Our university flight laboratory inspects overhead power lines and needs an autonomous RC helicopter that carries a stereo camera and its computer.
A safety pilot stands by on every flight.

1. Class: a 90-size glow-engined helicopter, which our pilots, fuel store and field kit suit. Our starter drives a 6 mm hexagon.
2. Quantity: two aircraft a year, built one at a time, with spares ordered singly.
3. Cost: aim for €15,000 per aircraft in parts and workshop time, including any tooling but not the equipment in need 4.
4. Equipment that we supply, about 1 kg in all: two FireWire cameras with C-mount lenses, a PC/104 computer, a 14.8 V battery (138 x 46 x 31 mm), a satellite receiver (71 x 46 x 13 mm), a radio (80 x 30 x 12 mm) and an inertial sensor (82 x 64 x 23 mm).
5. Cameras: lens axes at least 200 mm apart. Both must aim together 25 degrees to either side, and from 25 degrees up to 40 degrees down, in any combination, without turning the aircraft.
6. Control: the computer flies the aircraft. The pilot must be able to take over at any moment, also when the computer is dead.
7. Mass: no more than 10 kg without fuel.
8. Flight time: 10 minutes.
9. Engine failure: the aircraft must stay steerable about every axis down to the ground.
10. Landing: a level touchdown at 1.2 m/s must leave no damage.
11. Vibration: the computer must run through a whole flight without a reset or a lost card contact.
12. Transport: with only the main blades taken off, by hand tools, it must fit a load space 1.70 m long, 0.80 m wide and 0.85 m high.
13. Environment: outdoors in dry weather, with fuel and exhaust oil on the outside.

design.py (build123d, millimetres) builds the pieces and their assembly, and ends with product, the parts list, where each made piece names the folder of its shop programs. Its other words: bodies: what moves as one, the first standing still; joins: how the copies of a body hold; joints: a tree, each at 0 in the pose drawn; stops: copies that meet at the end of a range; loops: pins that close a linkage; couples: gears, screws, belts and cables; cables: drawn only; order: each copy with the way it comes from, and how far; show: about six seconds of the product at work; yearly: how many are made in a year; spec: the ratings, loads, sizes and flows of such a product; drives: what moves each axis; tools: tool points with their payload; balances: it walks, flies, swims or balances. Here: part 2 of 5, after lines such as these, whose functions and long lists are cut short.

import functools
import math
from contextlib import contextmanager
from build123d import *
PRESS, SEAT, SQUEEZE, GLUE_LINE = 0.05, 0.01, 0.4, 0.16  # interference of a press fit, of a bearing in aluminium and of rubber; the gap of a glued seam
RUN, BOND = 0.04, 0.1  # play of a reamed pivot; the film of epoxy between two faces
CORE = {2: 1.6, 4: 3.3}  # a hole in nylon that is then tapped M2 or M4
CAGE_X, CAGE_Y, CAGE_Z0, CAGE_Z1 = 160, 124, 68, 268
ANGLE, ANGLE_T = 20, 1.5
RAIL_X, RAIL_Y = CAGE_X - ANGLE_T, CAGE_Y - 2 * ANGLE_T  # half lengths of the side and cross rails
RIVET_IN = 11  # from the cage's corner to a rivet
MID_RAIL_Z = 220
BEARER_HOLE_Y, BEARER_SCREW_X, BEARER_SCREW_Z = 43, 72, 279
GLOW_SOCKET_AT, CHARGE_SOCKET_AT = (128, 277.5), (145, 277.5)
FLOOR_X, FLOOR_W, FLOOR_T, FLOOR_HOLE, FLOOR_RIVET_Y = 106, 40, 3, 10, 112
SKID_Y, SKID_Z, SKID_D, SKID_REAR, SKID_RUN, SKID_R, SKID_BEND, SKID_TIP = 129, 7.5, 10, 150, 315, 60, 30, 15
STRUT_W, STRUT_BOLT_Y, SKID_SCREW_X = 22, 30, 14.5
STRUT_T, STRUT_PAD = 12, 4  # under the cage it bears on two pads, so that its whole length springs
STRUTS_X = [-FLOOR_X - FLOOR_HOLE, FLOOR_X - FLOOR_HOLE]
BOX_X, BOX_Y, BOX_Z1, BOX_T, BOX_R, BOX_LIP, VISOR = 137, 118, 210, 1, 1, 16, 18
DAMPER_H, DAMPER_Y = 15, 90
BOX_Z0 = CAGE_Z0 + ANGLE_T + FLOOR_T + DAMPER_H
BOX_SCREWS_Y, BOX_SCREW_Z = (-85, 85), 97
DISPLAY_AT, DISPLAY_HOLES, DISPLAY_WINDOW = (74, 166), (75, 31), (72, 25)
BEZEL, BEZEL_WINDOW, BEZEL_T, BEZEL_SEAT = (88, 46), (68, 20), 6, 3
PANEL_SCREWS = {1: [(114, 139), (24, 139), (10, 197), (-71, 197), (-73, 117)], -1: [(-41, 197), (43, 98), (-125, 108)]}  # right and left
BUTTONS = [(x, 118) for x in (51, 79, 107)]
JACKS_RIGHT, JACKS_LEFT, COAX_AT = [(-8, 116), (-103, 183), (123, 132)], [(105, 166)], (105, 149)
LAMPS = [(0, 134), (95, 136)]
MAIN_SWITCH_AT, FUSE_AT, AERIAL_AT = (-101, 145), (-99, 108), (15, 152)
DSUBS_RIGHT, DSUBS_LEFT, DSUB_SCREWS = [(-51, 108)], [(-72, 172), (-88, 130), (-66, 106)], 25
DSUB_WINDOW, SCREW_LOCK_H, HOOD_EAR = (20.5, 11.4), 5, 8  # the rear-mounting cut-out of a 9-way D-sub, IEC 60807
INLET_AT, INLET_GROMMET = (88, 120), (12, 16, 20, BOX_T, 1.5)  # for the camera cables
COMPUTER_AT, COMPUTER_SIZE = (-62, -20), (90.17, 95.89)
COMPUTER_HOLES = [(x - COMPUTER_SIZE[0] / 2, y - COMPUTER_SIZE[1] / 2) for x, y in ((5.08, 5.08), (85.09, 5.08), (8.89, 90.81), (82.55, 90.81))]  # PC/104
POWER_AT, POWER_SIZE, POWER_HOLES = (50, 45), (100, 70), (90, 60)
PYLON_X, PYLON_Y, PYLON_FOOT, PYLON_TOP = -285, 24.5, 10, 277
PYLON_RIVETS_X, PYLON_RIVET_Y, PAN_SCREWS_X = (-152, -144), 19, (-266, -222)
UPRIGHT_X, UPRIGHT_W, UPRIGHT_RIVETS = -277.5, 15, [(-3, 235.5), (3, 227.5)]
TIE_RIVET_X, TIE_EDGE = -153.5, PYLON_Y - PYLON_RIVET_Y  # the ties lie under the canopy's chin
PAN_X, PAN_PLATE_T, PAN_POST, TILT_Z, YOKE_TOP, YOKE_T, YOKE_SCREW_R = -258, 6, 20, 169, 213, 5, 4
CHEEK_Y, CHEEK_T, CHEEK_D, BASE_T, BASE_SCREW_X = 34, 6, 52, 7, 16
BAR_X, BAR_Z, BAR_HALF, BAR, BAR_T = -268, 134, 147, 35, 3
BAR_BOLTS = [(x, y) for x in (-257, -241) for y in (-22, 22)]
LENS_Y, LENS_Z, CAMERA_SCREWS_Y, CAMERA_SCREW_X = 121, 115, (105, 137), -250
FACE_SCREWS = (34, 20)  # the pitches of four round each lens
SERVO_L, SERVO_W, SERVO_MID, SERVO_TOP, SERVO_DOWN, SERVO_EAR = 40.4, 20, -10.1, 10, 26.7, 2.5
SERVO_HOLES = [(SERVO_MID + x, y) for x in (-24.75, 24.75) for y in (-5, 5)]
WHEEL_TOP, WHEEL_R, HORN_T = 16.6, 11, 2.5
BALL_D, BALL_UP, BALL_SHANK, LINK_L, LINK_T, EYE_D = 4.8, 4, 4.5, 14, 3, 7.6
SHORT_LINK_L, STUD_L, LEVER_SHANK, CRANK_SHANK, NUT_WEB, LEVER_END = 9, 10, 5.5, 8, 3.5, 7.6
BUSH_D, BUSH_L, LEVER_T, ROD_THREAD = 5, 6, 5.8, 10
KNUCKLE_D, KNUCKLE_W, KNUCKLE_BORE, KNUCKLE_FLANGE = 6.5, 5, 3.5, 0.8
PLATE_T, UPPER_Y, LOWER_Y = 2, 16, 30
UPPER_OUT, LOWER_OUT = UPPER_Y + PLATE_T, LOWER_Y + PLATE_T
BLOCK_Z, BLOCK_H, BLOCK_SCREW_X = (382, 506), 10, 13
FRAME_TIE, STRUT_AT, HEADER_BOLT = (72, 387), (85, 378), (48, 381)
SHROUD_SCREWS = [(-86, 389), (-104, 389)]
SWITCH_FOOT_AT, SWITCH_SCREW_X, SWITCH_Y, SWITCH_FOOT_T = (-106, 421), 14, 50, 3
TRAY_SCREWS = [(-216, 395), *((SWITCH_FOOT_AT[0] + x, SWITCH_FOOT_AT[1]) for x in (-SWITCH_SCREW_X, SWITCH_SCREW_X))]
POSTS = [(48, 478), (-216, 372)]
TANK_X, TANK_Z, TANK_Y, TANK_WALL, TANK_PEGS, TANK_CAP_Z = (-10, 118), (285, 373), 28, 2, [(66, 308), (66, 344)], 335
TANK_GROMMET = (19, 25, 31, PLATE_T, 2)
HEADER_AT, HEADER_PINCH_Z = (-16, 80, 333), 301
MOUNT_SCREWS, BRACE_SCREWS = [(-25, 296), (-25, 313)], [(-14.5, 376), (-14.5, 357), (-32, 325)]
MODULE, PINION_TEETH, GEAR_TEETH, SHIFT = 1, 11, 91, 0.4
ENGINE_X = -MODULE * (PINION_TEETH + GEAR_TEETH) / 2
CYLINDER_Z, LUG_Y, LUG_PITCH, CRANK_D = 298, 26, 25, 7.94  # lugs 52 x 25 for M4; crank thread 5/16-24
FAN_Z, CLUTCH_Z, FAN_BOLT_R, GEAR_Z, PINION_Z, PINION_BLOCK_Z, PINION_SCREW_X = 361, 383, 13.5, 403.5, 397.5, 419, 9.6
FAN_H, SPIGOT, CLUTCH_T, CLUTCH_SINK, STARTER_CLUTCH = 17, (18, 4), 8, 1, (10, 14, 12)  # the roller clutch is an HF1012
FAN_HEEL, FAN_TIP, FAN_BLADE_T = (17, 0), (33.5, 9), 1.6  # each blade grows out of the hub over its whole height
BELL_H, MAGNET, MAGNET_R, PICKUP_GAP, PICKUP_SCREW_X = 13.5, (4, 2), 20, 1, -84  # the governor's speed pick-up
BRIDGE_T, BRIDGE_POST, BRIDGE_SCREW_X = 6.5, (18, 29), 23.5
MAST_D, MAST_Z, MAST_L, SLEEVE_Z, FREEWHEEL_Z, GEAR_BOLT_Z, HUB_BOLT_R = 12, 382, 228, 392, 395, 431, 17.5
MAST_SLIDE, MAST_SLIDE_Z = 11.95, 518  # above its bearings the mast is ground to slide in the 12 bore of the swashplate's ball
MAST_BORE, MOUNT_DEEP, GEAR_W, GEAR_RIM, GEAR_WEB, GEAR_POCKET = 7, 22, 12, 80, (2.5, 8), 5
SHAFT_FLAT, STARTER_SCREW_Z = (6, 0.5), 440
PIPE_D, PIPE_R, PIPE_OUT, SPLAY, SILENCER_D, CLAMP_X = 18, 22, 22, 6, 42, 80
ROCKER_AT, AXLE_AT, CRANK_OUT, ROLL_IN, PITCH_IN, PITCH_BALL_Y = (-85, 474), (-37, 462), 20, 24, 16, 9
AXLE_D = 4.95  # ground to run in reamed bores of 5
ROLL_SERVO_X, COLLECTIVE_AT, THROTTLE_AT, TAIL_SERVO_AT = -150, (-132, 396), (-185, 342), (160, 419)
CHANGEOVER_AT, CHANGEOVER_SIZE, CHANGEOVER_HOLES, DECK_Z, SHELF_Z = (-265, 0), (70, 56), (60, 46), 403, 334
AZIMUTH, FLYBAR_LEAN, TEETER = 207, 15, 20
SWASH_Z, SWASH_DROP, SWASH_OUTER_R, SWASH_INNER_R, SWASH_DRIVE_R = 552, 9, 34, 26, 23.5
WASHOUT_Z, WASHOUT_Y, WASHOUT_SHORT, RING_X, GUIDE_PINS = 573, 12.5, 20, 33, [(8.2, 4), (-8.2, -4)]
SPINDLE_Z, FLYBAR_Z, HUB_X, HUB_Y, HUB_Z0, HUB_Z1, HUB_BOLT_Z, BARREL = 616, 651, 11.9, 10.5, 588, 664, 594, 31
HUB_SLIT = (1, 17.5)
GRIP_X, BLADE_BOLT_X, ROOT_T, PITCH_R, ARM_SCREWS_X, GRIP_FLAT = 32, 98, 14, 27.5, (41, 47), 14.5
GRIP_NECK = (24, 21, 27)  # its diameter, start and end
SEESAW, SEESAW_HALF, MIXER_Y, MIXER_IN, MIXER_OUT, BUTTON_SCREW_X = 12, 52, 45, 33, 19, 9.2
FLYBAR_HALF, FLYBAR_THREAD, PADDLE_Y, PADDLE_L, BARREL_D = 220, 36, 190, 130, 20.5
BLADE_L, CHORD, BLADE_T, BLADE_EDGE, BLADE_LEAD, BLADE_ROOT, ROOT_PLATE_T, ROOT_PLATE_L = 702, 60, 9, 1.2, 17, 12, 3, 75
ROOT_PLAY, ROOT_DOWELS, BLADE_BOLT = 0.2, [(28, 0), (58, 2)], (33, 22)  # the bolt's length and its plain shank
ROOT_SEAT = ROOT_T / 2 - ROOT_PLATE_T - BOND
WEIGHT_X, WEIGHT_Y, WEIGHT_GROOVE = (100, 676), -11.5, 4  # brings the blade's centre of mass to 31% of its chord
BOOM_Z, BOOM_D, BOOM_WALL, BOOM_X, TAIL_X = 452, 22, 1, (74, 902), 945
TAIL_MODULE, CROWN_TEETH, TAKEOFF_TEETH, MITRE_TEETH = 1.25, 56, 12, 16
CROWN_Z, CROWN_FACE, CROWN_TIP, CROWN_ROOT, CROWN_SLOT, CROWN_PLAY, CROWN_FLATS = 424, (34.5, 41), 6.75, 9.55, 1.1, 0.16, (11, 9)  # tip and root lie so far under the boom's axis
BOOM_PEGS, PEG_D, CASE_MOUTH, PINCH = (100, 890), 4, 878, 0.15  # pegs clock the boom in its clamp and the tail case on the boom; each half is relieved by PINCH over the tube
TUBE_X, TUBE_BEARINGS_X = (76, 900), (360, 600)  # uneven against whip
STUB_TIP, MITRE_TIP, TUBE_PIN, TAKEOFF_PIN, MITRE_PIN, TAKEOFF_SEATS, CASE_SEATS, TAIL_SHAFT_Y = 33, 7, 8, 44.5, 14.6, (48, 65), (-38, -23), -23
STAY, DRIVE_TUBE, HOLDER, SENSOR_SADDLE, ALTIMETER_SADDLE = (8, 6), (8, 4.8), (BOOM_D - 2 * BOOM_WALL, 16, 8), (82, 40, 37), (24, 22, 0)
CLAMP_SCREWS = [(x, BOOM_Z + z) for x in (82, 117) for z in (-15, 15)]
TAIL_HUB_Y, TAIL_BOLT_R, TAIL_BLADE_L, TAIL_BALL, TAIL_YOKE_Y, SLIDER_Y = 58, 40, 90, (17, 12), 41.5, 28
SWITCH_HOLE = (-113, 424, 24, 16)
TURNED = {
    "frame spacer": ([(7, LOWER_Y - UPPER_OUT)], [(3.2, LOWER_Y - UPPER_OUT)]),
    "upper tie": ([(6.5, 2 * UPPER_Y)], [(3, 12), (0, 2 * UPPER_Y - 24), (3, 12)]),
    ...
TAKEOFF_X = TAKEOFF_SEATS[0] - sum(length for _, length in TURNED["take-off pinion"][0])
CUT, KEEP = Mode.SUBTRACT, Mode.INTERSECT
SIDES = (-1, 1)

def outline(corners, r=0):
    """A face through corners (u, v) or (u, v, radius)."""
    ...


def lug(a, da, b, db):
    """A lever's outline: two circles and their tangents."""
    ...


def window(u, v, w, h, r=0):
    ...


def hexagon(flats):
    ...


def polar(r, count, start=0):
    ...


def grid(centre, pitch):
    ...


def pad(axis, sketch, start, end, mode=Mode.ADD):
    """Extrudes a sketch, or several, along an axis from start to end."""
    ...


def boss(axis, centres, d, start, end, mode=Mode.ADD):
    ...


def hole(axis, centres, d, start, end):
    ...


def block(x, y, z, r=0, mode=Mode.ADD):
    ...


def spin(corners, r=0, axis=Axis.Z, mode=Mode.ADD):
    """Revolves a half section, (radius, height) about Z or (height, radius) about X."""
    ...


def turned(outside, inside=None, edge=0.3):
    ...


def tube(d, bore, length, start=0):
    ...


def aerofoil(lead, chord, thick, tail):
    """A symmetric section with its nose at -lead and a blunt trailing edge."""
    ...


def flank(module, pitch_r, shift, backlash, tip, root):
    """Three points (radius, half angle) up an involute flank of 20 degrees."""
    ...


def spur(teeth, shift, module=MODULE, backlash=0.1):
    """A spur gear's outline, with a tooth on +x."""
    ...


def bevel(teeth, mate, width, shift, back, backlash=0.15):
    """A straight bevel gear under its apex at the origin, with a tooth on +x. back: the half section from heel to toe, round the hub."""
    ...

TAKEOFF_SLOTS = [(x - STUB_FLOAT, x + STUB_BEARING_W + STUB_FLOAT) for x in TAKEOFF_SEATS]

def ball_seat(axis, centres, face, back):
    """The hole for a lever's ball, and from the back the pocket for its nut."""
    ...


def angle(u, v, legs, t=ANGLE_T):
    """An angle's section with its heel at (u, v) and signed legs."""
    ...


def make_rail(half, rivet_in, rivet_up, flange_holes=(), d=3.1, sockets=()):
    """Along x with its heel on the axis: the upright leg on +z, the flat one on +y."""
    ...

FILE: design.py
def make_bearer():
    holes = [(s * x, BEARER_HOLE_Y - LOWER_OUT) for s in SIDES for x in (CAGE_X - RIVET_IN, CLAMP_X)]
    return make_rail(RAIL_X, RAIL_X - BEARER_SCREW_X, BEARER_SCREW_Z - CAGE_Z1 + ANGLE_T, holes, 3.4, [(x, z - CAGE_Z1 + ANGLE_T) for x, z in (GLOW_SOCKET_AT, CHARGE_SOCKET_AT)])


def make_floor_bar():
    with BuildPart() as bar:
        block((-FLOOR_W / 2, FLOOR_W / 2), (-RAIL_Y, RAIL_Y), (0, FLOOR_T))
        hole("Z", grid((0, 0), (2 * FLOOR_HOLE, 2 * FLOOR_RIVET_Y)), 3.1, 0, FLOOR_T)
        hole("Z", [(-FLOOR_HOLE, s * STRUT_BOLT_Y) for s in SIDES], 3.4, 0, FLOOR_T)
        hole("Z", [(FLOOR_HOLE, s * DAMPER_Y) for s in SIDES], 4.5, 0, FLOOR_T)
    return bar.part


def make_skid_strut():  # the legs taper with their bending moment
    seat = CAGE_Z0 + ANGLE_T
    top, low = seat - STRUT_PAD, seat - STRUT_PAD - STRUT_T
    half = [(SKID_Y - 50, top, 45), (SKID_Y + 4, SKID_Z + 3), (SKID_Y - 5, SKID_Z + 1), (SKID_Y - 54, low, 35)]
    with BuildPart() as strut:
        pad("X", outline(half + [(-y, *rest) for y, *rest in half[::-1]]), -STRUT_W / 2, STRUT_W / 2)
        pad("X", [outline([(y - 12, top - 1), (y - 5, seat), (y + 5, seat), (y + 12, top - 1)]) for y in (-STRUT_BOLT_Y, STRUT_BOLT_Y)], -STRUT_W / 2, STRUT_W / 2)
        boss("X", [(s * SKID_Y, SKID_Z) for s in SIDES], 2 * SKID_Z, -18, 18)
        boss("Z", [(SKID_SCREW_X, s * SKID_Y) for s in SIDES], 6, SKID_Z, 2 * SKID_Z + 0.5)
        hole("X", [(s * SKID_Y, SKID_Z) for s in SIDES], SKID_D - PRESS, -18, 18)
        hole("Z", [(SKID_SCREW_X, s * SKID_Y) for s in SIDES], 2.4, SKID_Z, 2 * SKID_Z + 0.5)
        hole("Z", [(0, s * STRUT_BOLT_Y) for s in SIDES], 3.4, low, seat)
    return strut.part


def skid_path():
    bend = math.radians(SKID_BEND)
    with BuildLine(Plane.XZ) as way:
        Line((0, 0), (-SKID_RUN, 0))
        RadiusArc((-SKID_RUN, 0), end := (-SKID_RUN - SKID_R * math.sin(bend), SKID_R * (1 - math.cos(bend))), SKID_R)
        PolarLine(end, SKID_TIP, 180 - SKID_BEND)
    return way.wire()


def make_skid():
    with BuildPart() as skid:
        with BuildSketch(Plane.YZ):
            Circle(SKID_D / 2)
            Circle(SKID_D / 2 - 1, mode=CUT)
        sweep(path=skid_path())
        hole("Z", [(x + SKID_SCREW_X - SKID_REAR, 0) for x in STRUTS_X], 1.7, 0, SKID_D)
    return skid.part


def folded(half, z0, z1, way):
    """The section of a sheet folded to a U: its back at z0, its legs to z1."""
    return outline([(-half, z1), (-half, z0, BOX_R + BOX_T), (half, z0, BOX_R + BOX_T), (half, z1), (half - BOX_T, z1),
                    (half - BOX_T, z0 + way * BOX_T, BOX_R), (BOX_T - half, z0 + way * BOX_T, BOX_R), (BOX_T - half, z1)])


BOARD_POSTS = [(COMPUTER_AT[0] + x, COMPUTER_AT[1] + y) for x, y in COMPUTER_HOLES] + grid(POWER_AT, POWER_HOLES)


def make_box_chassis():
    inside, flat = BOX_X - BOX_T, BOX_X - 2 * BOX_T - BOX_R
    with BuildPart() as chassis:
        pad("X", folded(BOX_Y, BOX_Z0, BOX_Z1 - BOX_T - 0.5, 1), -flat, flat)
        pad("Y", folded(inside, BOX_Z0, BOX_Z0 + BOX_LIP, 1), -105, 105)
        hole("X", [(y, BOX_SCREW_Z) for y in BOX_SCREWS_Y], 2.2, -BOX_X, BOX_X)
        hole("Z", grid((FLOOR_HOLE, 0), (2 * FLOOR_X, 2 * DAMPER_Y)), 4.5, BOX_Z0, BOX_Z0 + BOX_T)
        hole("Z", BOARD_POSTS, 4.2, BOX_Z0, BOX_Z0 + BOX_T)
        for s, jacks, dsubs, large in ((1, JACKS_RIGHT + BUTTONS + LAMPS, DSUBS_RIGHT, FUSE_AT), (-1, JACKS_LEFT + [COAX_AT], DSUBS_LEFT, AERIAL_AT)):
            wall = (s * (BOX_Y - BOX_T), s * BOX_Y)
            hole("Y", jacks, 8.2, *wall)
            hole("Y", large, 12.2, *wall)
            hole("Y", PANEL_SCREWS[s], 3.2, *wall)
            pad("Y", [window(*at, *DSUB_WINDOW, 3) for at in dsubs], *wall, CUT)
            pad("Y", [lug((x - DSUB_SCREWS / 2, z), 3.2, (x + DSUB_SCREWS / 2, z), 3.2) for x, z in dsubs], *wall, CUT)
        pad("Y", [window(*DISPLAY_AT, *DISPLAY_WINDOW), window(*MAIN_SWITCH_AT, 13, 19.2)], BOX_Y - BOX_T, BOX_Y, CUT)
        hole("Y", grid(DISPLAY_AT, DISPLAY_HOLES), 2.3, BOX_Y - BOX_T, BOX_Y)
    return chassis.part


def make_bezel():  # its back lies on the panel, and the display's screws hold it
    with BuildPart() as bezel:
        pad("Z", window(0, 0, *BEZEL, 3), 0, BEZEL_T)
        chamfer(bezel.edges().group_by(Axis.Z)[-1], 1)
        pad("Z", window(0, 0, *DISPLAY_WINDOW), 0, BEZEL_SEAT, CUT)
        pad("Z", window(0, 0, *BEZEL_WINDOW, 1), 0, BEZEL_T, CUT)
        hole("Z", grid((0, 0), DISPLAY_HOLES), 2.3, 0, BEZEL_T)
        hole("Z", grid((0, 0), DISPLAY_HOLES), 4.2, BEZEL_SEAT, BEZEL_T)
    return bezel.part


def make_box_cover():
    with BuildPart() as cover:
        pad("Y", folded(BOX_X, BOX_Z1, BOX_Z0 + 2, -1), -BOX_Y - 1, BOX_Y + VISOR)
        pad("X", outline([(BOX_Y + 1, BOX_Z0 + 2), (BOX_Y + VISOR, BOX_Z1 - 6), (BOX_Y + VISOR, BOX_Z0 + 2)]), -BOX_X, BOX_X, CUT)
        hole("X", [(y, BOX_SCREW_Z) for y in BOX_SCREWS_Y], 3.4, -BOX_X, BOX_X)
        hole("X", INLET_AT, INLET_GROMMET[1], -BOX_X, 0)
    return cover.part


def make_pylon_arm(side):
    with BuildPart() as arm:
        pad("X", angle(0, 0, (-side * PYLON_FOOT, ANGLE)), PYLON_X, ANGLE - RAIL_X)
        hole("Z", [(x, side * (PYLON_RIVET_Y - PYLON_Y)) for x in PYLON_RIVETS_X + PAN_SCREWS_X], 3.1, 0, ANGLE_T)
        hole("Y", [(UPRIGHT_X + side * x, z - MID_RAIL_Z) for x, z in UPRIGHT_RIVETS], 3.1, -ANGLE_T, ANGLE_T)
    return arm.part


def make_pylon_post():  # the canopy's chin slides in just over these
    with BuildPart() as post:
        block((-UPRIGHT_W / 2, UPRIGHT_W / 2), (0, 3), (MID_RAIL_Z - PAN_PLATE_T, PYLON_TOP))
        hole("Y", [*UPRIGHT_RIVETS, (0, CAGE_Z1 - ANGLE_T + TIE_EDGE)], 3.1, 0, 3)
    return post.part


def make_bracket_tie():  # holds the post's top to the cage; drilled to fit either side
    ends = [(s * (TIE_RIVET_X - UPRIGHT_X) / 2, TIE_EDGE) for s in SIDES]
    with BuildPart() as tie:
        pad("X", angle(0, 0, (PYLON_FOOT, PYLON_FOOT)), ends[0][0] - TIE_EDGE, ends[1][0] + TIE_EDGE)
        for axis in "YZ":
            hole(axis, ends, 3.1, 0, ANGLE_T)
    return tie.part


def make_pan_plate():  # the origin is on the pan axis
    with BuildPart() as plate:
        block((PYLON_X - PAN_X, 43), (-PYLON_Y, PYLON_Y), (0, PAN_PLATE_T), 2)
        hole("Z", (0, 0), 24 - SEAT, PAN_PLATE_T - 5, PAN_PLATE_T)
        hole("Z", (0, 0), 21, 0, PAN_PLATE_T)
        hole("Z", [(x - PAN_X, s * PYLON_RIVET_Y) for x in PAN_SCREWS_X for s in SIDES], 3, 0, PAN_PLATE_T)
        hole("Z", [(-x, y) for x, y in SERVO_HOLES], 3, 0, PAN_PLATE_T)
    return plate.part


def make_pan_hub():  # its shoulder stands on the bearing, and the servo's horn is bolted to its arms
    high = sum(length for _, length in TURNED["pan hub"][0])
    with BuildPart() as hub:
        turned(*TURNED["pan hub"])
        pad("Z", window(0, 0, 40, 40) - outline([(s * x, s * y, r) for s in SIDES for x, y, r in ((8.5, 0, 6), (2.6, WHEEL_R + 2.5, 2.5), (-2.6, WHEEL_R + 2.5, 2.5))]), high - 3, high, CUT)
        hole("Z", polar(WHEEL_R, 2, 90), 2.2, high - 3, high)
        hole("Z", polar(YOKE_SCREW_R, 2), 3, 0, high)
    return hub.part


def make_pan_yoke():  # the origin is where pan and tilt axes cross
    seat, top = WHEEL_TOP - CHEEK_Y, YOKE_TOP - TILT_Z
    with BuildPart() as yoke:
        side = outline([(-17, top), (-17, -19, 9), (17, -19, 9), (17, top)])
        pad("Y", side, seat, seat + 6)
        pad("Y", side, 18, 24)
        block((-17, 17), (seat, 24), (top - YOKE_T, top))
        boss("Y", (0, 0), 12, 24, CHEEK_Y)
        hole("Y", (0, 0), 2.3, 20, CHEEK_Y)
        pad("Y", window(0, -SERVO_MID, SERVO_W + 0.6, SERVO_L + 0.6), seat, seat + 6, CUT)
        hole("Y", [(y, -x) for x, y in SERVO_HOLES], 2.3, seat, seat + 6)
        boss("Z", (0, 0), 17.6, top, MID_RAIL_Z - 5 - TILT_Z)
        hole("Z", (0, 0), 15.2, top, top + 3)
        hole("Z", polar(YOKE_SCREW_R, 2), 3.4, top - YOKE_T, top)  # ISO 273 medium for M3: the hub's spigot centres the yoke
    return yoke.part


def make_cheek(driven):
    foot = BAR_Z + BASE_T - TILT_Z
    with BuildPart() as cheek:
        boss("Y", (0, 0), CHEEK_D, 0, CHEEK_T if driven else LEVER_T)
        pad("Y", outline([(-23, foot), (23, foot), (21, -12), (-21, -12)]), 0, CHEEK_T if driven else LEVER_T)
        hole("Y", polar(WHEEL_R, 4) if driven else (0, 0), 2.3 if driven else BUSH_D, 0, CHEEK_T)
        hole("Z", [(s * BASE_SCREW_X, CHEEK_T / 2) for s in SIDES], 1.6, foot, foot + 9)
    return cheek.part


def make_tilt_base():
    with BuildPart() as base:
        block((-24, 24), (-CHEEK_Y - CHEEK_T - 1, CHEEK_Y + CHEEK_T + 1), (0, BASE_T), 2)
        hole("Z", grid((0, 0), (2 * BASE_SCREW_X, 2 * CHEEK_Y + CHEEK_T)), 2.5, 0, BASE_T)
        hole("Z", grid((0, 0), (2 * BASE_SCREW_X, 2 * CHEEK_Y + CHEEK_T)), 5, 0, 3)
        hole("Z", [(x - PAN_X, y) for x, y in BAR_BOLTS], 2.3, 0, BASE_T)
    return base.part


def make_camera_bar():  # its heel lies on y
    with BuildPart() as bar:
        pad("Y", angle(0, 0, (BAR, -BAR), BAR_T), -BAR_HALF, BAR_HALF)
        hole("X", [(s * LENS_Y, LENS_Z - BAR_Z) for s in SIDES], 20.5, 0, BAR_T)
        hole("X", [p for s in SIDES for p in grid((s * LENS_Y, LENS_Z - BAR_Z), FACE_SCREWS)], 2.4, 0, BAR_T)
        hole("Z", [(CAMERA_SCREW_X - BAR_X, s * y) for y in CAMERA_SCREWS_Y for s in SIDES] + [(x - BAR_X, y) for x, y in BAR_BOLTS], 3.4, -BAR_T, 0)
    return bar.part


def make_board(size, holes):
    with BuildPart() as board:
        pad("Z", window(0, 0, *size), 0, 1.6)
        hole("Z", grid((0, 0), holes), 3.2, 0, 1.6)
    return board.part


# ---------------------------------------------------------------- Frames and drive; plates are drawn in the aircraft's x and z
def servo_holes(at):
    return [(at[0] + x, at[1] + y) for x, y in SERVO_HOLES]


def servo_window(at):
    return window(at[0] + SERVO_MID, at[1], SERVO_L + 1.6, SERVO_W + 1, 1.5)


BLOCK_SCREWS = [[(s * BLOCK_SCREW_X, z + BLOCK_H / 2) for s in SIDES] for z in BLOCK_Z]
PINION_SCREWS = [(ENGINE_X + s * PINION_SCREW_X, PINION_BLOCK_Z + 8) for s in SIDES] + [(BRIDGE_SCREW_X, PINION_BLOCK_Z + 8)]
SIDE_SERVO_HOLES = servo_holes(COLLECTIVE_AT) + servo_holes(THROTTLE_AT)
FRAME_SCREWS = BLOCK_SCREWS[0] + [FRAME_TIE]


def make_upper_frame():
    edge = [(-228, 326), (-162, 326), (-150, 381), (-77, 381), (-77, 399), (-48, 399), (-48, 417), (48, 417), (48, 400), (-21, 400), (-21, 381), (82, 381), (100, 403), (183, 403),
            (183, 435), (126, 435), (126, 474), (56, 488, 20), (21, 517), (-21, 517), (-46, 483, 20), (-94, 483), (-112, 440, 20), (-130, 428, 20), (-228, 404)]
    with BuildPart() as plate:
        pad("Z", outline(edge, 3), 0, PLATE_T)
        pad("Z", [window(0, 441.5, 2 * CROWN_FACE[1], 12, 3), servo_window(COLLECTIVE_AT), servo_window(THROTTLE_AT), servo_window(TAIL_SERVO_AT), outline([(-14, 462), (28, 462), (12, 496), (-14, 496)], 5),
                  lug((AXLE_AT[0] - 0.4, AXLE_AT[1] - 5.5), 8, (AXLE_AT[0] + 1, AXLE_AT[1] + 10.5), 8.6), lug((-178, 376), 14, (-196, 384), 22)], 0, PLATE_T, CUT)
        hole("Z", [(66, 412), (-100, 406)], 13, 0, PLATE_T)
        hole("Z", FRAME_SCREWS + BLOCK_SCREWS[1] + PINION_SCREWS + SIDE_SERVO_HOLES + servo_holes(TAIL_SERVO_AT) + CLAMP_SCREWS + SHROUD_SCREWS + TRAY_SCREWS + POSTS + [ROCKER_AT], 3.2, 0, PLATE_T)
    return plate.part


BRACE_WINDOWS = [((-3, 368), 15), ((22, 368), 15), ((-5, 306), 18), ((21, 306), 18)]
BRACE_SLOT = ((-4, 337), 24, (20, 337), 24)


def make_lower_frame():
    edge = [(-82, 269), (-82, 285), (-42, 285), (-42, 352), (-20, 358), (-20, 394), (78, 394), (93, 376), (93, 362), (87, 354), (87, 294), (106, 285), (106, 269)]
    with BuildPart() as plate:
        pad("Z", outline(edge, 4), 0, PLATE_T)
        for at, d in BRACE_WINDOWS + [(peg, TANK_GROMMET[1]) for peg in TANK_PEGS]:
            hole("Z", at, d, 0, PLATE_T)
        pad("Z", lug(*BRACE_SLOT), 0, PLATE_T, CUT)
        hole("Z", FRAME_SCREWS + BRACE_SCREWS + [STRUT_AT, HEADER_BOLT] + [(s * BEARER_SCREW_X, BEARER_SCREW_Z) for s in SIDES], 3.2, 0, PLATE_T)
        hole("Z", MOUNT_SCREWS, 4.2, 0, PLATE_T)
    return plate.part


def make_brace():
    with BuildPart() as plate:
        pad("Z", outline([(-40, 289), (-40, 350), (-19, 357), (-19, 393), (36, 393), (40, 352, 20), (40, 289)], 4), 0, PLATE_T)
        for at, d in BRACE_WINDOWS + [((-29, 337), 12)]:
            hole("Z", at, d, 0, PLATE_T)
        pad("Z", lug(*BRACE_SLOT), 0, PLATE_T, CUT)
        hole("Z", BLOCK_SCREWS[0] + BRACE_SCREWS, 3.4, 0, PLATE_T)
        hole("Z", MOUNT_SCREWS, 4.4, 0, PLATE_T)
    return plate.part


def side_taps(centres, d, half, depth):
    for s in SIDES:
        hole("Y", centres, d, s * half, s * (half - depth))


def make_bearing_block():
    with BuildPart() as piece:
        block((-17, 17), (-UPPER_Y, UPPER_Y), (0, BLOCK_H), 1)
        hole("Z", (0, 0), 24 - SEAT, BLOCK_H - 6, BLOCK_H)
        hole("Z", (0, 0), 20, 0, BLOCK_H)
        side_taps([(s * BLOCK_SCREW_X, BLOCK_H / 2) for s in SIDES], 3, UPPER_Y, 9.5)
    return piece.part


def make_pinion_block():
    mast, (post, end) = (-ENGINE_X, 0), (x - ENGINE_X for x in BRIDGE_POST)
    with BuildPart() as piece:
        block((-13, end), (-UPPER_Y, UPPER_Y), (0, 16), 1)
        block((13, post), (-UPPER_Y, UPPER_Y), (BRIDGE_T, 16), mode=CUT)
        hole("Z", (0, 0), 16 - SEAT, 0, 5)
        hole("Z", (0, 0), 11 - SEAT, 11, 16)
        hole("Z", (0, 0), 9, 0, 16)
        hole("Z", mast, 24 - SEAT, 0, 5)
        hole("Z", mast, 21, 0, BRIDGE_T)
        side_taps([(x - ENGINE_X, z - PINION_BLOCK_Z) for x, z in PINION_SCREWS], 3, UPPER_Y, 10)
    return piece.part


def make_engine_mount():  # the origin is the engine's
    with BuildPart() as mount:
        pad("Z", outline([(0, -LOWER_Y), (31, -LOWER_Y), (31, LOWER_Y), (0, LOWER_Y), (0, 21.5), (MOUNT_DEEP, 21.5), (MOUNT_DEEP, -21.5), (0, -21.5)]), -19, 21)
        hole("X", grid((0, 0), (2 * LUG_Y, LUG_PITCH)), 4, 0, 14)
        side_taps([(x - ENGINE_X, z - CYLINDER_Z) for x, z in MOUNT_SCREWS], 4, LOWER_Y, 13)
    return mount.part


def make_fan_hub():
    with BuildPart() as hub:
        turned(*TURNED["fan hub"])
        hole("Z", polar(FAN_BOLT_R, 4), 3, FAN_H, FAN_H + 5)
    return hub.part

def make_fan():
    with BuildPart() as fan:
        spin([(10.1, 1.5), (36, 1.5), (36, 3.2), (22, 3.2, 3), (18, 7), (18, FAN_H), (10.1, FAN_H)])
        pad("Z", [Rot(0, 0, 30 * k) * lug(FAN_HEEL, FAN_BLADE_T, FAN_TIP, FAN_BLADE_T) for k in range(12)], 2, FAN_H - 2)
        hole("Z", polar(FAN_BOLT_R, 2, 90), 3.3, 0, FAN_H)
        hole("Z", polar(FAN_BOLT_R, 2, 90), 6, 0, FAN_H - 8)
        hole("Z", polar(FAN_BOLT_R, 2), 4, FAN_H - 2, FAN_H)  # room for the tips of the clutch's screws
    return fan.part


def make_clutch():  # two shoes that swing out on their necks; its spigot centres it in the fan hub
    top = SPIGOT[1] + CLUTCH_T
    with BuildPart() as clutch:
        turned(*TURNED["clutch"])
        hole("Z", polar(FAN_BOLT_R, 2), 3.2, 0, top)
        hole("Z", polar(FAN_BOLT_R, 2), 6.2, top - CLUTCH_SINK, top)
        for start in (10, 190):
            with BuildSketch() as slit:
                SlotArc(CenterArc((0, 0), 19.5, start, 150, mode=Mode.PRIVATE), 2.6)
                add(Rot(0, 0, start) * lug((19.5, 0), 2.6, (26, 0), 2.6))
            extrude(slit.sketch, top, mode=CUT)
    return clutch.part


def make_clutch_bell():  # two magnets, for balance, pass under the governor's pick-up
    with BuildPart() as bell:
        turned(*TURNED["clutch bell"])
        hole("Z", polar(MAGNET_R, 2), MAGNET[0] + 0.1, BELL_H - MAGNET[1], BELL_H)
    return bell.part


def make_pinion():
    with BuildPart() as pinion:
        turned(*TURNED["pinion"])
        pad("Z", window(0, 0, 20, 20) - spur(PINION_TEETH, SHIFT), 5.5, 18.5, CUT)
    return pinion.part


def make_starter_coupling():  # a 6 mm hexagon for the starter's wand
    with BuildPart() as coupling:
        turned(*TURNED["starter coupling"])
        pad("Z", window(0, 0, 12, 12) - hexagon(6.0), 13, 21, CUT)
        hole("X", (0, STARTER_SCREW_Z - PINION_BLOCK_Z - 16), 4, 0, 7)
    return coupling.part


def make_main_gear():
    with BuildPart() as gear:
        pad("Z", spur(GEAR_TEETH, -SHIFT), 0, GEAR_W)
        hole("Z", (0, 0), GEAR_RIM, 0, GEAR_WEB[0])
        hole("Z", (0, 0), GEAR_RIM, GEAR_WEB[1], GEAR_W)
        pad("Z", [Rot(0, 0, 60 * k) * outline([(21.5, -10.5), (34, -17.7), (39.6, 0), (34, 17.7), (21.5, 10.5)], 3) for k in range(6)], GEAR_POCKET, GEAR_W, CUT)
        hole("Z", polar(29.5, 6), 13, 0, GEAR_W)
        hole("Z", (0, 0), 29.05, 0, GEAR_W)
        hole("Z", polar(HUB_BOLT_R, 3, 30), 2.7, 0, GEAR_W)
    return gear.part


def make_freewheel_hub():
    with BuildPart() as hub:
        turned(*TURNED["freewheel hub"])
        hole("Z", polar(28, 6), 22, 7, 11)
        hole("Z", polar(HUB_BOLT_R, 3, 30), 2.5, 7, 11)
    return hub.part


def drilled(name, *holes, flat=None):
    """A turned piece with cross holes, (axis, z, diameter, from, to), and a flat for a set screw, (axis, z)."""
    with BuildPart() as piece:
        turned(*TURNED[name])
        for axis, z, d, start, end in holes:
            hole(axis, (0, z), d, start, end)
        if flat:
            r = TURNED[name][0][-1][0] / 2
            pad(flat[0], window(0, flat[1], 2 * r, SHAFT_FLAT[0]), r - SHAFT_FLAT[1], r, CUT)
    return piece.part


def make_starter_shaft():
    return drilled("starter shaft", flat=("X", STARTER_SCREW_Z - CLUTCH_Z + SPIGOT[1]))


def make_mast():
    with BuildPart() as mast:
        boss("Z", (0, 0), MAST_D, 0, MAST_SLIDE_Z - MAST_Z)
        boss("Z", (0, 0), MAST_SLIDE, MAST_SLIDE_Z - MAST_Z, MAST_L)
        hole("Z", (0, 0), MAST_BORE, 0, MAST_L)
        hole("Y", (0, GEAR_BOLT_Z - MAST_Z), 3.1, -MAST_D, MAST_D)
        hole("Y", (0, HUB_BOLT_Z - MAST_Z), 4.1, -MAST_D, MAST_D)
    return mast.part


CROWN_STATIONS = (CROWN_FACE[0] - 0.5, sum(CROWN_FACE) / 2 - 0.5, CROWN_FACE[1] + 0.3)


def crown_gap(r):
    """(half width, z) down one side of a tooth gap at radius r: there the crown is a rack that rolls on the take-off pinion."""
    pitch_r, rolling = TAIL_MODULE * TAKEOFF_TEETH / 2, r * TAKEOFF_TEETH / CROWN_TEETH
    slope = math.tan(math.acos(pitch_r * math.cos(math.radians(20)) / rolling))
    half = rolling * flank(TAIL_MODULE, pitch_r, SHIFT, -CROWN_PLAY, rolling, 0)[-1][1]
    knee = min(rolling + (half - CROWN_SLOT / 2) / slope, CROWN_ROOT - 0.2)
    return [(half + (rolling - min(under, knee)) * slope, BOOM_Z - CROWN_Z - under) for under in (CROWN_TIP - 0.05, knee, CROWN_ROOT)]


def make_crown_gear():  # a face gear with a tooth on +x; the flats are uneven, so that the cross bolt turns clear of the frames
    (_, foot), (_, hub), _ = TURNED["crown gear"][0]
    sections = [[(r, s * w, z) for s in SIDES for w, z in crown_gap(r)[::s]] for r in CROWN_STATIONS]
    gap = Solid.make_loft([Wire.make_polygon(corners) for corners in sections], ruled=True)
    with BuildPart() as gear:
        turned(*TURNED["crown gear"])
        hole("Z", polar(24, 8, 22.5), 12, 0, BOOM_Z - CROWN_Z)
        pad("Z", [window(0, s * (flat + 3), 24, 6) for s, flat in zip(SIDES, CROWN_FLATS)], foot, foot + hub, CUT)
        hole("Y", (0, GEAR_BOLT_Z - CROWN_Z), 3.1, -12, 12)
        add(Compound([Rot(0, 0, 360 * (k + 0.5) / CROWN_TEETH) * gap for k in range(CROWN_TEETH)]), clean=False, mode=CUT)
    return gear.part


def make_takeoff_pinion():  # a spur pinion, with a tooth on +x
    with BuildPart() as gear:
        turned(*TURNED["take-off pinion"])
        pad("Z", window(0, 0, 30, 30) - spur(TAKEOFF_TEETH, SHIFT, TAIL_MODULE), 0, TURNED["take-off pinion"][0][0][1], CUT)
        hole("X", (0, TAKEOFF_PIN - TAKEOFF_X), 2, -7, 7)
    return gear.part


def make_mitre_gear():  # a stock gear of hardened steel with a soft hub, which is pinned to its shaft; the case is packed with grease
    with BuildPart() as gear:
        bevel(MITRE_TEETH, MITRE_TEETH, 4, 0, [(7.6, -12.4), (6, -12.4), (6, -17), (3.4, -17), (3.4, -18), (0, -18), (0, -7)])
        hole("Z", (0, 0), 5, -18, 0)
        hole("X", (0, -MITRE_PIN), 2, -7, 7)
    return gear.part


def make_shroud(side):  # the origin is the engine's; leads the fan's air down over the cylinder
    top, floor, wall = BLOCK_Z[0] - 1.5 - CYLINDER_Z, FAN_Z - 1.5 - CYLINDER_Z, 1.6
    tabs = [(x - ENGINE_X, z - CYLINDER_Z) for x, z in SHROUD_SCREWS]
    with BuildPart() as half:
        for inset, mode in ((0, Mode.ADD), (wall, CUT)):
            boss("Z", (0, 0), 2 * (39.5 - inset), floor + inset, top - inset, mode)
            pad("Y", outline([(0, top - inset), (-96 + inset, top - inset, 22 - inset), (-96 + inset, -24), (-53 - inset, -24), (-53 - inset, floor + inset), (0, floor + inset)]), inset - 28, 28 - inset, mode)
            if not inset:
                pad("Y", outline([(tabs[1][0] - 6, top - 1), (tabs[0][0] + 6, top - 1), (tabs[0][0] + 6, tabs[0][1] + 5, 4), (tabs[1][0] - 6, tabs[1][1] + 5, 4)]), side * UPPER_OUT, side * (UPPER_OUT + 2))
        hole("Z", (0, 0), 63, top - wall, top)
        hole("X", (0, 0), 14, -96, wall - 96)  # for the glow plug's key
        hole("Z", (0, 0), 32, floor, floor + wall)
        block((-56, -52), (wall - 28, 28 - wall), (-25, 25), mode=CUT)
        hole("Y", tabs, 3.4, -30, 30)
        block((-100, 50), (-side * 50, side * 0.1), (-30, 100), mode=CUT)
    return half.part


def tank_body(wall):
    (x0, x1), (z0, z1) = TANK_X, TANK_Z
    with BuildPart() as body:
        block((x0 + wall, x1 - wall), (wall - TANK_Y, TANK_Y - wall), (z0 + wall, z1 - wall))
        fillet(body.edges(), 9 - wall)
        boss("Y", TANK_PEGS, 19 - 2 * wall, wall - LOWER_OUT - 5, LOWER_OUT + 5 - wall)
        fillet([edge for k in (0, -1) for edge in body.edges().group_by(Axis.Y)[k]], 3 - wall)
        boss("X", (0, TANK_CAP_Z), 20 - 2 * wall, x1 - 5, x1 + 8 - wall)
    return body.part


def make_tank():
    with BuildPart() as tank:
        add(tank_body(0))
        add(tank_body(TANK_WALL), mode=CUT)
        hole("X", (0, TANK_CAP_Z), 16, TANK_X[1], TANK_X[1] + 8)
    return tank.part


def make_header_bracket():  # a strap that a screw draws tight
    x, z = HEADER_BOLT
    with BuildPart() as bracket:
        pad("X", window(*HEADER_AT[1:], 46, 56, 11), x - 9, x + 9)
        pad("X", outline([(LOWER_OUT, z + 6), (LOWER_OUT + 4, z + 6), (LOWER_OUT + 4, z - 10, 3), (64, 356), (59, 349), (LOWER_OUT, z - 14)]), x - 9, x + 9)
        pad("X", window(HEADER_AT[1], HEADER_PINCH_Z + 1, 12, 10, 2), x - 5, x + 5)
        pad("X", window(*HEADER_AT[1:], 42, 52, 9), x - 9, x + 9, CUT)
        pad("X", window(HEADER_AT[1], HEADER_PINCH_Z, 2, 16), x - 9, x + 9, CUT)
        hole("Y", (x, HEADER_PINCH_Z), 3.3, HEADER_AT[1] - 6, HEADER_AT[1] + 6)
        hole("Y", HEADER_BOLT, 3.3, LOWER_OUT, LOWER_OUT + 4)
    return bracket.part


def make_silencer_clamp(reach):  # about the silencer's axis x; its foot reaches to the bearer
    r, foot = SILENCER_D / 2, CAGE_Z1 - CYLINDER_Z
    with BuildPart() as clamp:
        boss("X", (0, 0), SILENCER_D + 5, -4, 4)
        pad("X", outline([(8, -r), (reach - 12, foot), (reach + 5, foot), (reach + 5, foot + 11, 3), (r - 1, -4)]), -4, 4)
        pad("X", window(0, r + 4.5, 13, 9, 2), -4, 4)
        hole("X", (0, 0), SILENCER_D, -4, 4)
        pad("X", window(0, r + 5, 3, 12), -4, 4, CUT)
        hole("Y", (0, r + 5.5), 3.2, -7, 0)
        hole("Y", (0, r + 5.5), 3, 0, 7)
        hole("Z", (0, reach), 3, foot, foot + 9)
    return clamp.part


# ---------------------------------------------------------------- Controls
ELEVATOR_SEAT = ROCKER_AT[1] - BALL_UP - WHEEL_TOP
ROLL_SEAT = AXLE_AT[1] + ROLL_IN - BALL_UP - WHEEL_TOP
PICKUP_Z = CLUTCH_Z + BELL_H + PICKUP_GAP


def make_tray():
    seat, servo = ELEVATOR_SEAT, (ROCKER_AT[0], PITCH_BALL_Y - WHEEL_R)
    side = [(-300, SHELF_Z - 4), (-228, SHELF_Z - 7), (-164, SHELF_Z - 7), (-152, 381), (-112, 381), (-112, 416), (-66, 416), (-66, seat), (-125, seat), (-125, DECK_Z + 8),
            (-172, DECK_Z + 8), (-176, DECK_Z), (-228, DECK_Z), (-228, SHELF_Z), (-300, SHELF_Z)]
    with BuildPart() as tray:
        pad("Y", outline(side), -UPPER_Y, UPPER_Y)
        block((-300, -229), (-25, 25), (SHELF_Z - 3, SHELF_Z), 4)
        pad("Z", window(*CHANGEOVER_AT, CHANGEOVER_SIZE[0] - 2, CHANGEOVER_SIZE[1] - 2, 4), 372, 375)
        block((-233, -227), (-UPPER_Y, UPPER_Y), (372, 375))
        boss("Z", grid(CHANGEOVER_AT, CHANGEOVER_HOLES), 7, 375, 381)
        hole("Z", grid(CHANGEOVER_AT, CHANGEOVER_HOLES), 2.3, 372, 381)
        pad("Y", [servo_window(COLLECTIVE_AT), servo_window(THROTTLE_AT), outline([(-210, 357), (-165, 357), (-162, 377), (-173, 379), (-176, 398), (-210, 398)], 3),
                  window(-96, 440, 46, 14, 3)], -UPPER_Y, UPPER_Y, CUT)
        pad("Z", servo_window(servo), seat - SERVO_DOWN - 0.5, seat, CUT)
        hole("Z", servo_holes(servo), 2.3, seat - 9, seat)
        hole("Y", SIDE_SERVO_HOLES + TRAY_SCREWS, 2.3, -UPPER_Y, UPPER_Y)
        hole("Y", POSTS[1], 7, -UPPER_Y, UPPER_Y)
        hole("X", (servo[1], seat - 21), 8, -126, -110)  # the pitch servo's lead
        block((PICKUP_SCREW_X - 4, PICKUP_SCREW_X + 8), (-5, 5), (PICKUP_Z + 3, 417))
        hole("Z", (PICKUP_SCREW_X, 0), 2.3, PICKUP_Z + 3, PICKUP_Z + 12)
    return tray.part


SWITCH_SCREWS = [(SWITCH_HOLE[0] + s * SWITCH_SCREW_X, SWITCH_HOLE[1]) for s in SIDES]


def make_switch_mount():  # brings the flight switch out to the canopy's hole
    (x0, z), (x1, _) = SWITCH_SCREWS
    with BuildPart() as mount:
        pad("Y", outline([(x0 - 4, z - 8), (TRAY_SCREWS[2][0] + 4.5, z - 8), (TRAY_SCREWS[2][0] + 4.5, z + 8), (x0 - 4, z + 8)], 3), UPPER_OUT, UPPER_OUT + SWITCH_FOOT_T)
        pad("Y", outline([(x0 - 3.5, z - 3.5), (x0 + 3.5, z - 3.5), (x0 + 3.5, z + 5.5), (x1 - 3.5, z + 5.5), (x1 - 3.5, z - 3.5), (x1 + 3.5, z - 3.5), (x1 + 3.5, z + 7.5), (x0 - 3.5, z + 7.5)], 1.5),
            UPPER_OUT, SWITCH_Y)
        hole("Y", TRAY_SCREWS[1:], 3.2, UPPER_OUT, UPPER_OUT + SWITCH_FOOT_T)
        hole("Y", SWITCH_SCREWS, 2.3, SWITCH_Y - 10, SWITCH_Y)
    return mount.part


def make_rocker():  # the collective arm: lifts all three bellcranks, and carries the roll servo
    inner, outer, seat, nose = UPPER_OUT + 0.1, UPPER_OUT + 0.1 + LEVER_T, ROLL_SEAT, ROLL_SERVO_X - 40
    pin = (COLLECTIVE_AT[0] + WHEEL_R, ROCKER_AT[1])
    with BuildPart() as rocker:
        for s in SIDES:
            pad("Y", lug(ROCKER_AT, 15, AXLE_AT, 11), s * inner, s * outer)
            pad("Y", lug(ROCKER_AT, 15, (nose + 5, seat - 2.5), 9), s * inner, s * outer)
        block((nose, ROLL_SERVO_X + 19), (-outer + 1, outer - 1), (seat - 6, seat))
        boss("Y", pin, 9, -UPPER_OUT - WHEEL_TOP, -inner)
        pad("Z", servo_window((ROLL_SERVO_X, 0)), seat - 6, seat, CUT)
        hole("Z", servo_holes((ROLL_SERVO_X, 0)), 2.3, seat - 6, seat)
        hole("Y", ROCKER_AT, BUSH_D, -outer, outer)
        hole("Y", AXLE_AT, AXLE_D - PRESS, -outer, outer)
        ball_seat("Y", [pin], -UPPER_OUT - WHEEL_TOP, -inner)
    return rocker.part


def make_roll_crank():  # its balls stand on either face, with their nuts behind
    with BuildPart() as crank:
        for end in ((CRANK_OUT, 0), (0, ROLL_IN)):
            pad("Y", lug((0, 0), 11, end, LEVER_END), -LEVER_T / 2, LEVER_T / 2)
            hole("Y", end, 2.1, -3, 3)
        hole("Y", (0, 0), 5, -3, 3)
    return crank.part


def make_elevator_lever():
    with BuildPart() as lever:
        boss("Y", (0, 0), 9.5, 0.15 - UPPER_Y, UPPER_Y - 0.15)
        pad("Y", lug((0, 0), 9, (CRANK_OUT, 0), 6), -6, 6)
        pad("Y", lug((0, 0), 9, (0, PITCH_IN), LEVER_END), PITCH_BALL_Y - BALL_UP - LEVER_T, PITCH_BALL_Y - BALL_UP)
        hole("Y", (0, 0), 5, -UPPER_Y, UPPER_Y)
        ball_seat("Y", [(0, PITCH_IN)], PITCH_BALL_Y - BALL_UP, -6)
        hole("Y", (CRANK_OUT, 0), 2 - PRESS, -6, 6)
    return lever.part


A_LINK = Vector(-SWASH_OUTER_R - AXLE_AT[0] - CRANK_OUT, 0, SWASH_Z - SWASH_DROP - AXLE_AT[1])  # from its pin to its ball
RADIUS_LINK = Vector(WASHOUT_SHORT - SWASH_DRIVE_R, 0, SWASH_Z - WASHOUT_Z)
TAIL_LINK = Vector(0, 0, TAIL_HUB_Y - TAIL_YOKE_Y)


def make_a_link():  # straight along z, with a ball link on its tip; hinged on the elevator lever, so that the swashplate's outer ring cannot turn
    tip = round(A_LINK.length - SHORT_LINK_L, 1)
    half = [(6.1, -2.5, 0), (9.2, -2.5, 0), (9.2, 16, 20), (2.5, tip - 8, 20), (2.5, tip, 0)]
    with BuildPart() as link:
        pad("X", outline([*half, *((-y, z, r) for y, z, r in half[::-1]), (-6.1, 16, 20), (0, 52, 2.2), (6.1, 16, 20)]), -2.5, 2.5)
        hole("Y", (0, 0), 2.05, -10, 10)
        hole("Z", (0, 0), 2, tip - 7, tip)
    return link.part


def make_rod(length, d=2):
    return tube(d, 0, length)


# ---------------------------------------------------------------- Swashplate and head
def make_swash_outer():
    r = SWASH_OUTER_R - BALL_UP
    with BuildPart() as ring:
        corners = [(Rot(0, 0, 90 * k) * Pos(*c[:2])).position for k in range(4) for c in ((r, -3.5), (r, 3.5), (20.5, 7), (16.2, 16.2), (7, 20.5))]
        pad("Z", outline([(p.X, p.Y, radius) for p, radius in zip(corners, (1, 1, 4, 20, 4) * 4)]), -4, 4)
        hole("Z", (0, 0), 37 - SEAT, -3, 4)
        hole("Z", (0, 0), 33, -4, 4)
        for axis in "XY":
            for s in SIDES:
                hole(axis, (0, 0), 2, s * r, s * (r - 7))
    return ring.part


def make_swash_inner():  # the radius links' balls stand further in, so that the links pass the washout arms and lean little on them
    flats = {"X": SWASH_DRIVE_R - BALL_UP, "Y": SWASH_INNER_R - BALL_UP}
    with BuildPart() as ring:
        turned(*TURNED["swash inner"])
        pad("Z", window(0, 0, 60, 60) - window(0, 0, 2 * flats["X"], 2 * flats["Y"]), 8, 16, CUT)
        for axis, r in flats.items():
            for s in SIDES:
                hole(axis, (0, 12), 2, s * r, s * (r - 7))
    return ring.part


def make_washout_base():
    with BuildPart() as base:
        pad("Z", outline([(-12, -4), (-5, -WASHOUT_Y), (5, -WASHOUT_Y), (12, -4), (12, 4), (5, WASHOUT_Y), (-5, WASHOUT_Y), (-12, 4)], 2), -6, 6)
        hole("Z", (0, 0), MAST_D, -6, 6)
        hole("Z", GUIDE_PINS, 2.1, -6, 6)
        hole("Y", (0, 0), 2.3, -WASHOUT_Y, WASHOUT_Y)
    return base.part


def make_washout_arm():
    inner, knuckle = WASHOUT_Y + 0.1, KNUCKLE_W / 2 + 0.1
    with BuildPart() as arm:
        for x, d, face in ((RING_X, LEVER_END, BALL_UP), (-WASHOUT_SHORT, 6, knuckle)):
            pad("Y", lug((0, 0), 10, (x, 0), d), inner, inner + LEVER_T)
            boss("Y", (x, 0), d, face, inner)
        ball_seat("Y", [(RING_X, 0)], BALL_UP, inner + LEVER_T)
        hole("Y", (-WASHOUT_SHORT, 0), 1.7, knuckle, inner)
        hole("Y", (0, 0), BUSH_D, inner, inner + LEVER_T)
    return arm.part


def make_knuckle(run):
    """A barrel on y, and a neck along z that takes a short ball link, whose ball lies at the end of run."""
    tip = round(run.length - SHORT_LINK_L, 1)
    with BuildPart() as link:
        boss("Y", (0, 0), KNUCKLE_D, -KNUCKLE_W / 2, KNUCKLE_W / 2)
        boss("Z", (0, 0), 4.6, 0, tip)
        hole("Y", (0, 0), KNUCKLE_BORE, -KNUCKLE_W, KNUCKLE_W)
        hole("Z", (0, 0), CORE[2], max(tip - 6.5, 0), tip)
    return link.part


def make_ring_link():  # passes round the grip, with a short ball link on each end; the origin is the upper ball
    low = WASHOUT_Z + SHORT_LINK_L - FLYBAR_Z
    with BuildPart() as link:
        pad("X", window(0, -36, 35, 50, 16), -2, 2)
        boss("Z", (0, 0), 5, low, -SHORT_LINK_L)
        pad("X", window(0, -36, 28.6, 43.6, 12.8), -3, 3, CUT)
        hole("Z", (0, 0), CORE[2], -20, 0)
        hole("Z", (0, 0), CORE[2], low, low + 7)
    return link.part


SEESAW_FLOOR = FLYBAR_Z - SEESAW / 2 / math.cos(math.radians(TEETER)) - HUB_Y * math.tan(math.radians(TEETER))


def make_head_hub():
    low, top = HUB_Z0 - SPINDLE_Z, HUB_Z1 - SPINDLE_Z
    with BuildPart() as hub:
        block((-HUB_X, HUB_X), (-HUB_Y, HUB_Y), (low, top))
        boss("X", (0, 0), BARREL_D, -BARREL, BARREL)
        block((-SEESAW / 2 - 0.2, SEESAW / 2 + 0.2), (-HUB_Y, HUB_Y), (SEESAW_FLOOR - SPINDLE_Z, top), mode=CUT)
        hole("X", (0, 0), 10, -BARREL, BARREL)
        for s in SIDES:
            hole("X", (0, 0), 15, s * BARREL, s * (BARREL - 8))
        hole("X", (0, FLYBAR_Z - SPINDLE_Z), BUSH_D, -HUB_X, HUB_X)
        hole("Z", (0, 0), MAST_SLIDE + 0.02, low, MAST_Z + MAST_L + 0.2 - SPINDLE_Z)
        block((-HUB_X, HUB_X), (-HUB_SLIT[0] / 2, HUB_SLIT[0] / 2), (low, low + HUB_SLIT[1]), mode=CUT)
        hole("Z", GUIDE_PINS, 2, low, low + 6)
        hole("Z", [(s * BUTTON_SCREW_X, 0) for s in SIDES], 2.5, top - 8, top)
        hole("Y", (0, HUB_BOLT_Z - SPINDLE_Z), 4.1, -HUB_Y, HUB_Y)
    return hub.part


def make_head_button():
    with BuildPart() as button:
        turned(*TURNED["head button"])
        hole("Z", polar(BUTTON_SCREW_X, 2), 2.7, 0, 9)
        hole("Z", polar(BUTTON_SCREW_X, 2), 4.8, 6, 9)
    return button.part


def make_grip():  # along z from its inner end; x points to the trailing edge
    bolt, fork = BLADE_BOLT_X - GRIP_X, (ROOT_T + ROOT_PLAY) / 2
    with BuildPart() as grip:
        turned(*TURNED["grip"])
        spin([(r, z) for r, ends in ((GRIP_NECK[0] / 2, GRIP_NECK[1:]), (20, GRIP_NECK[:0:-1])) for z in ends], mode=CUT)
        pad("X", outline([(-fork, 90), (-fork, 34, 6), (fork, 34, 6), (fork, 90)]), -20, 20, CUT)
        pad("X", [outline([(12 * s, 90), (12 * s, 48, 6), (22 * s, 40), (22 * s, 90)]) for s in SIDES], -20, 20, CUT)
        pad("Y", window(0, bolt + 15, 40, 30) - window(0, bolt - 8, 26, 39, 12.4), -20, 20, CUT)
        block((-20, -GRIP_FLAT), (-20, 20), (0, 20), mode=CUT)
        hole("Y", (0, bolt), 5.1, -14, 14)
        hole("X", [(0, x - GRIP_X) for x in ARM_SCREWS_X], 2.5, -GRIP_FLAT, 5.7 - GRIP_FLAT)
    return grip.part


MIXER_BALL_X = HUB_X + 0.5 + LEVER_T + BALL_UP


def make_pitch_arm():
    tip = MIXER_BALL_X + BALL_UP
    with BuildPart() as arm:
        pad("Z", outline([(50, -GRIP_FLAT, 0), (50, -26.5), (38, -26.5, 4), (33, -31, 4), (tip, -31), (tip, -24), (33, -22.2, 4), (38, -22.2, 2), (38, -GRIP_FLAT, 0)], 1), -3.5, 3.5)
        hole("Y", [(x, 0) for x in ARM_SCREWS_X], 2.7, -27, -GRIP_FLAT)
        hole("X", (-PITCH_R, 0), 2, tip, tip + 6.5)
    return arm.part


def make_seesaw():
    with BuildPart() as seesaw:
        pad("Y", window(0, 0, SEESAW, SEESAW), -SEESAW_HALF, SEESAW_HALF)
        hole("Y", (0, 0), 5, -SEESAW_HALF, SEESAW_HALF)
        side_taps((0, 0), 9 - SEAT, SEESAW_HALF, 4)
        hole("X", [(y, 0) for y in (-MIXER_Y, 0, MIXER_Y)], 3, -SEESAW, SEESAW)
    return seesaw.part


def make_mixer():
    inner, face = SEESAW / 2 + 0.1, MIXER_BALL_X - BALL_UP
    with BuildPart() as lever:
        pad("X", lug((0, 0), 10, (MIXER_IN, 0), LEVER_END), inner, face)
        pad("Z", outline([(inner, -6), (inner + LEVER_T, -6), (inner + LEVER_T, 4.6), (face, 7), (face, 40), (face - LEVER_T, 40), (face - LEVER_T, 15.5), (inner, 11)]), -6, 6, KEEP)
        hole("X", (0, 0), BUSH_D, inner, face)
        ball_seat("X", [(MIXER_IN, 0), (MIXER_OUT, 0)], face, face - LEVER_T)
    return lever.part


def make_flybar_arm():  # reaches round to the teeter axis, so that teetering leaves the paddles' pitch alone
    near, far, tip = -SEESAW_HALF - 1, -SEESAW_HALF - 8, -RING_X - BALL_UP
    with BuildPart() as arm:
        pad("Z", outline([(7, near), (7, far), (-26, far, 8), (tip - 7, -30, 8), (tip - 7, 3.5), (tip, 3.5), (tip, -28, 5), (-22.5, near, 5)], 1), -3.5, 3.5)
        hole("Y", (0, 0), 4.02, far, near)
        hole("X", ((near + far) / 2, 0), 3, 0, 7)
        hole("X", (0, 0), 2, tip - 7, tip)
    return arm.part


def make_paddle():  # along y from its root; the nose points to +x. It is screwed 30 deep onto the flybar, and locked by a nut
    with BuildPart() as paddle:
        pad("Y", Rot(0, 0, 180) * aerofoil(15, 54, 8, 1), 0, PADDLE_L)
        pad("Z", outline([(7, 0), (16, 8, 8), (16, PADDLE_L, 9), (-40, PADDLE_L - 12, 6), (-40, 12, 4), (-8, 0)]), -5, 5, KEEP)
        hole("Y", (0, 0), CORE[4], 0, FLYBAR_HALF - PADDLE_Y + 2.5)
    return paddle.part


BLADE_PLAN = [(-BLADE_ROOT, -11), (40, -11), (90, -BLADE_LEAD - 1), (BLADE_L, -BLADE_LEAD - 1, 14), (BLADE_L - 8, CHORD - BLADE_LEAD + 1, 22), (105, CHORD - BLADE_LEAD + 1, 40), (45, 15, 40), (-BLADE_ROOT, 11)]


def make_blade_half(side):
    r, (start, end) = WEIGHT_GROOVE / 2, WEIGHT_X
    with BuildPart() as half:
        pad("X", aerofoil(BLADE_LEAD, CHORD, BLADE_T, BLADE_EDGE), -BLADE_ROOT, BLADE_L)
        pad("Z", outline(BLADE_PLAN), side * BOND / 2, side * BLADE_T, KEEP)
        block((-BLADE_ROOT, ROOT_PLATE_L + 1), (-CHORD, CHORD), (side * ROOT_SEAT, side * BLADE_T), mode=CUT)
        hole("Z", ROOT_DOWELS, 4.1, -BLADE_T, BLADE_T)
        hole("Z", (0, 0), 5.1, -BLADE_T, BLADE_T)
        with Locations(Pos((start + end) / 2, WEIGHT_Y, 0) * Rot(90, 0, 0) * Rot(0, 90, 0)):
            Cylinder(r, end - start, mode=CUT)
        with Locations(*(Pos(x, WEIGHT_Y, 0) * Rot(0, 90, 0) for x in WEIGHT_X)):
            Sphere(r, mode=CUT)
    return half.part


def make_blade_weight():
    return tube(WEIGHT_GROOVE - 0.1, 0, WEIGHT_X[1] - WEIGHT_X[0])


def make_root_plate():
    with BuildPart() as plate:
        pad("Z", outline([(-BLADE_ROOT, -11, 8), (40, -11), (ROOT_PLATE_L, -9, 6), (ROOT_PLATE_L, 14, 6), (45, 14), (-BLADE_ROOT, 11, 8)]), 0, ROOT_PLATE_T)
        hole("Z", (0, 0), 5.1, 0, ROOT_PLATE_T)
        hole("Z", ROOT_DOWELS, 4 - SEAT, 0, ROOT_PLATE_T)
    return plate.part


# ---------------------------------------------------------------- Tail
def boom_peg(x, side):
    with Locations(Pos(x, side * (BOOM_D / 2 - 0.5), 0) * Rot(90 * side, 0, 0)):
        Cylinder(PEG_D / 2, 3)


def make_boom_clamp():  # one of two halves, about the boom's axis; they meet round the take-off bearings, and pinch the boom
    with BuildPart() as half:
        block((48, 124), (0, UPPER_Y), (-19, 19))
        block((BOOM_X[0], 124), (0, PINCH), (-19, 19), mode=CUT)
        pad("Y", [outline([(48, s * 10), (66, s * 10), (76, s * 19), (48, s * 19)]) for s in SIDES], 0, UPPER_Y, CUT)
        hole("X", (0, 0), BOOM_D, BOOM_X[0], 124)
        hole("X", (0, 0), 8.5, 48, 124)
        for slot in TAKEOFF_SLOTS:
            hole("X", (0, 0), 11, *slot)
        hole("Y", [(x, z - BOOM_Z) for x, z in CLAMP_SCREWS], 3.3, 0, UPPER_Y)
        boom_peg(BOOM_PEGS[0], 1)
    return half.part


def make_drive_tube():
    length = TUBE_X[1] - TUBE_X[0]
    with BuildPart() as shaft:
        boss("Z", (0, 0), DRIVE_TUBE[0], 0, length)
        hole("Z", (0, 0), DRIVE_TUBE[1], 0, length)
        for start in (0, length - 2 * TUBE_PIN):
            hole("Z", (0, 0), 5, start, start + 2 * TUBE_PIN)
        hole("X", [(0, TUBE_PIN), (0, length - TUBE_PIN)], 2, -4, 4)
    return shaft.part
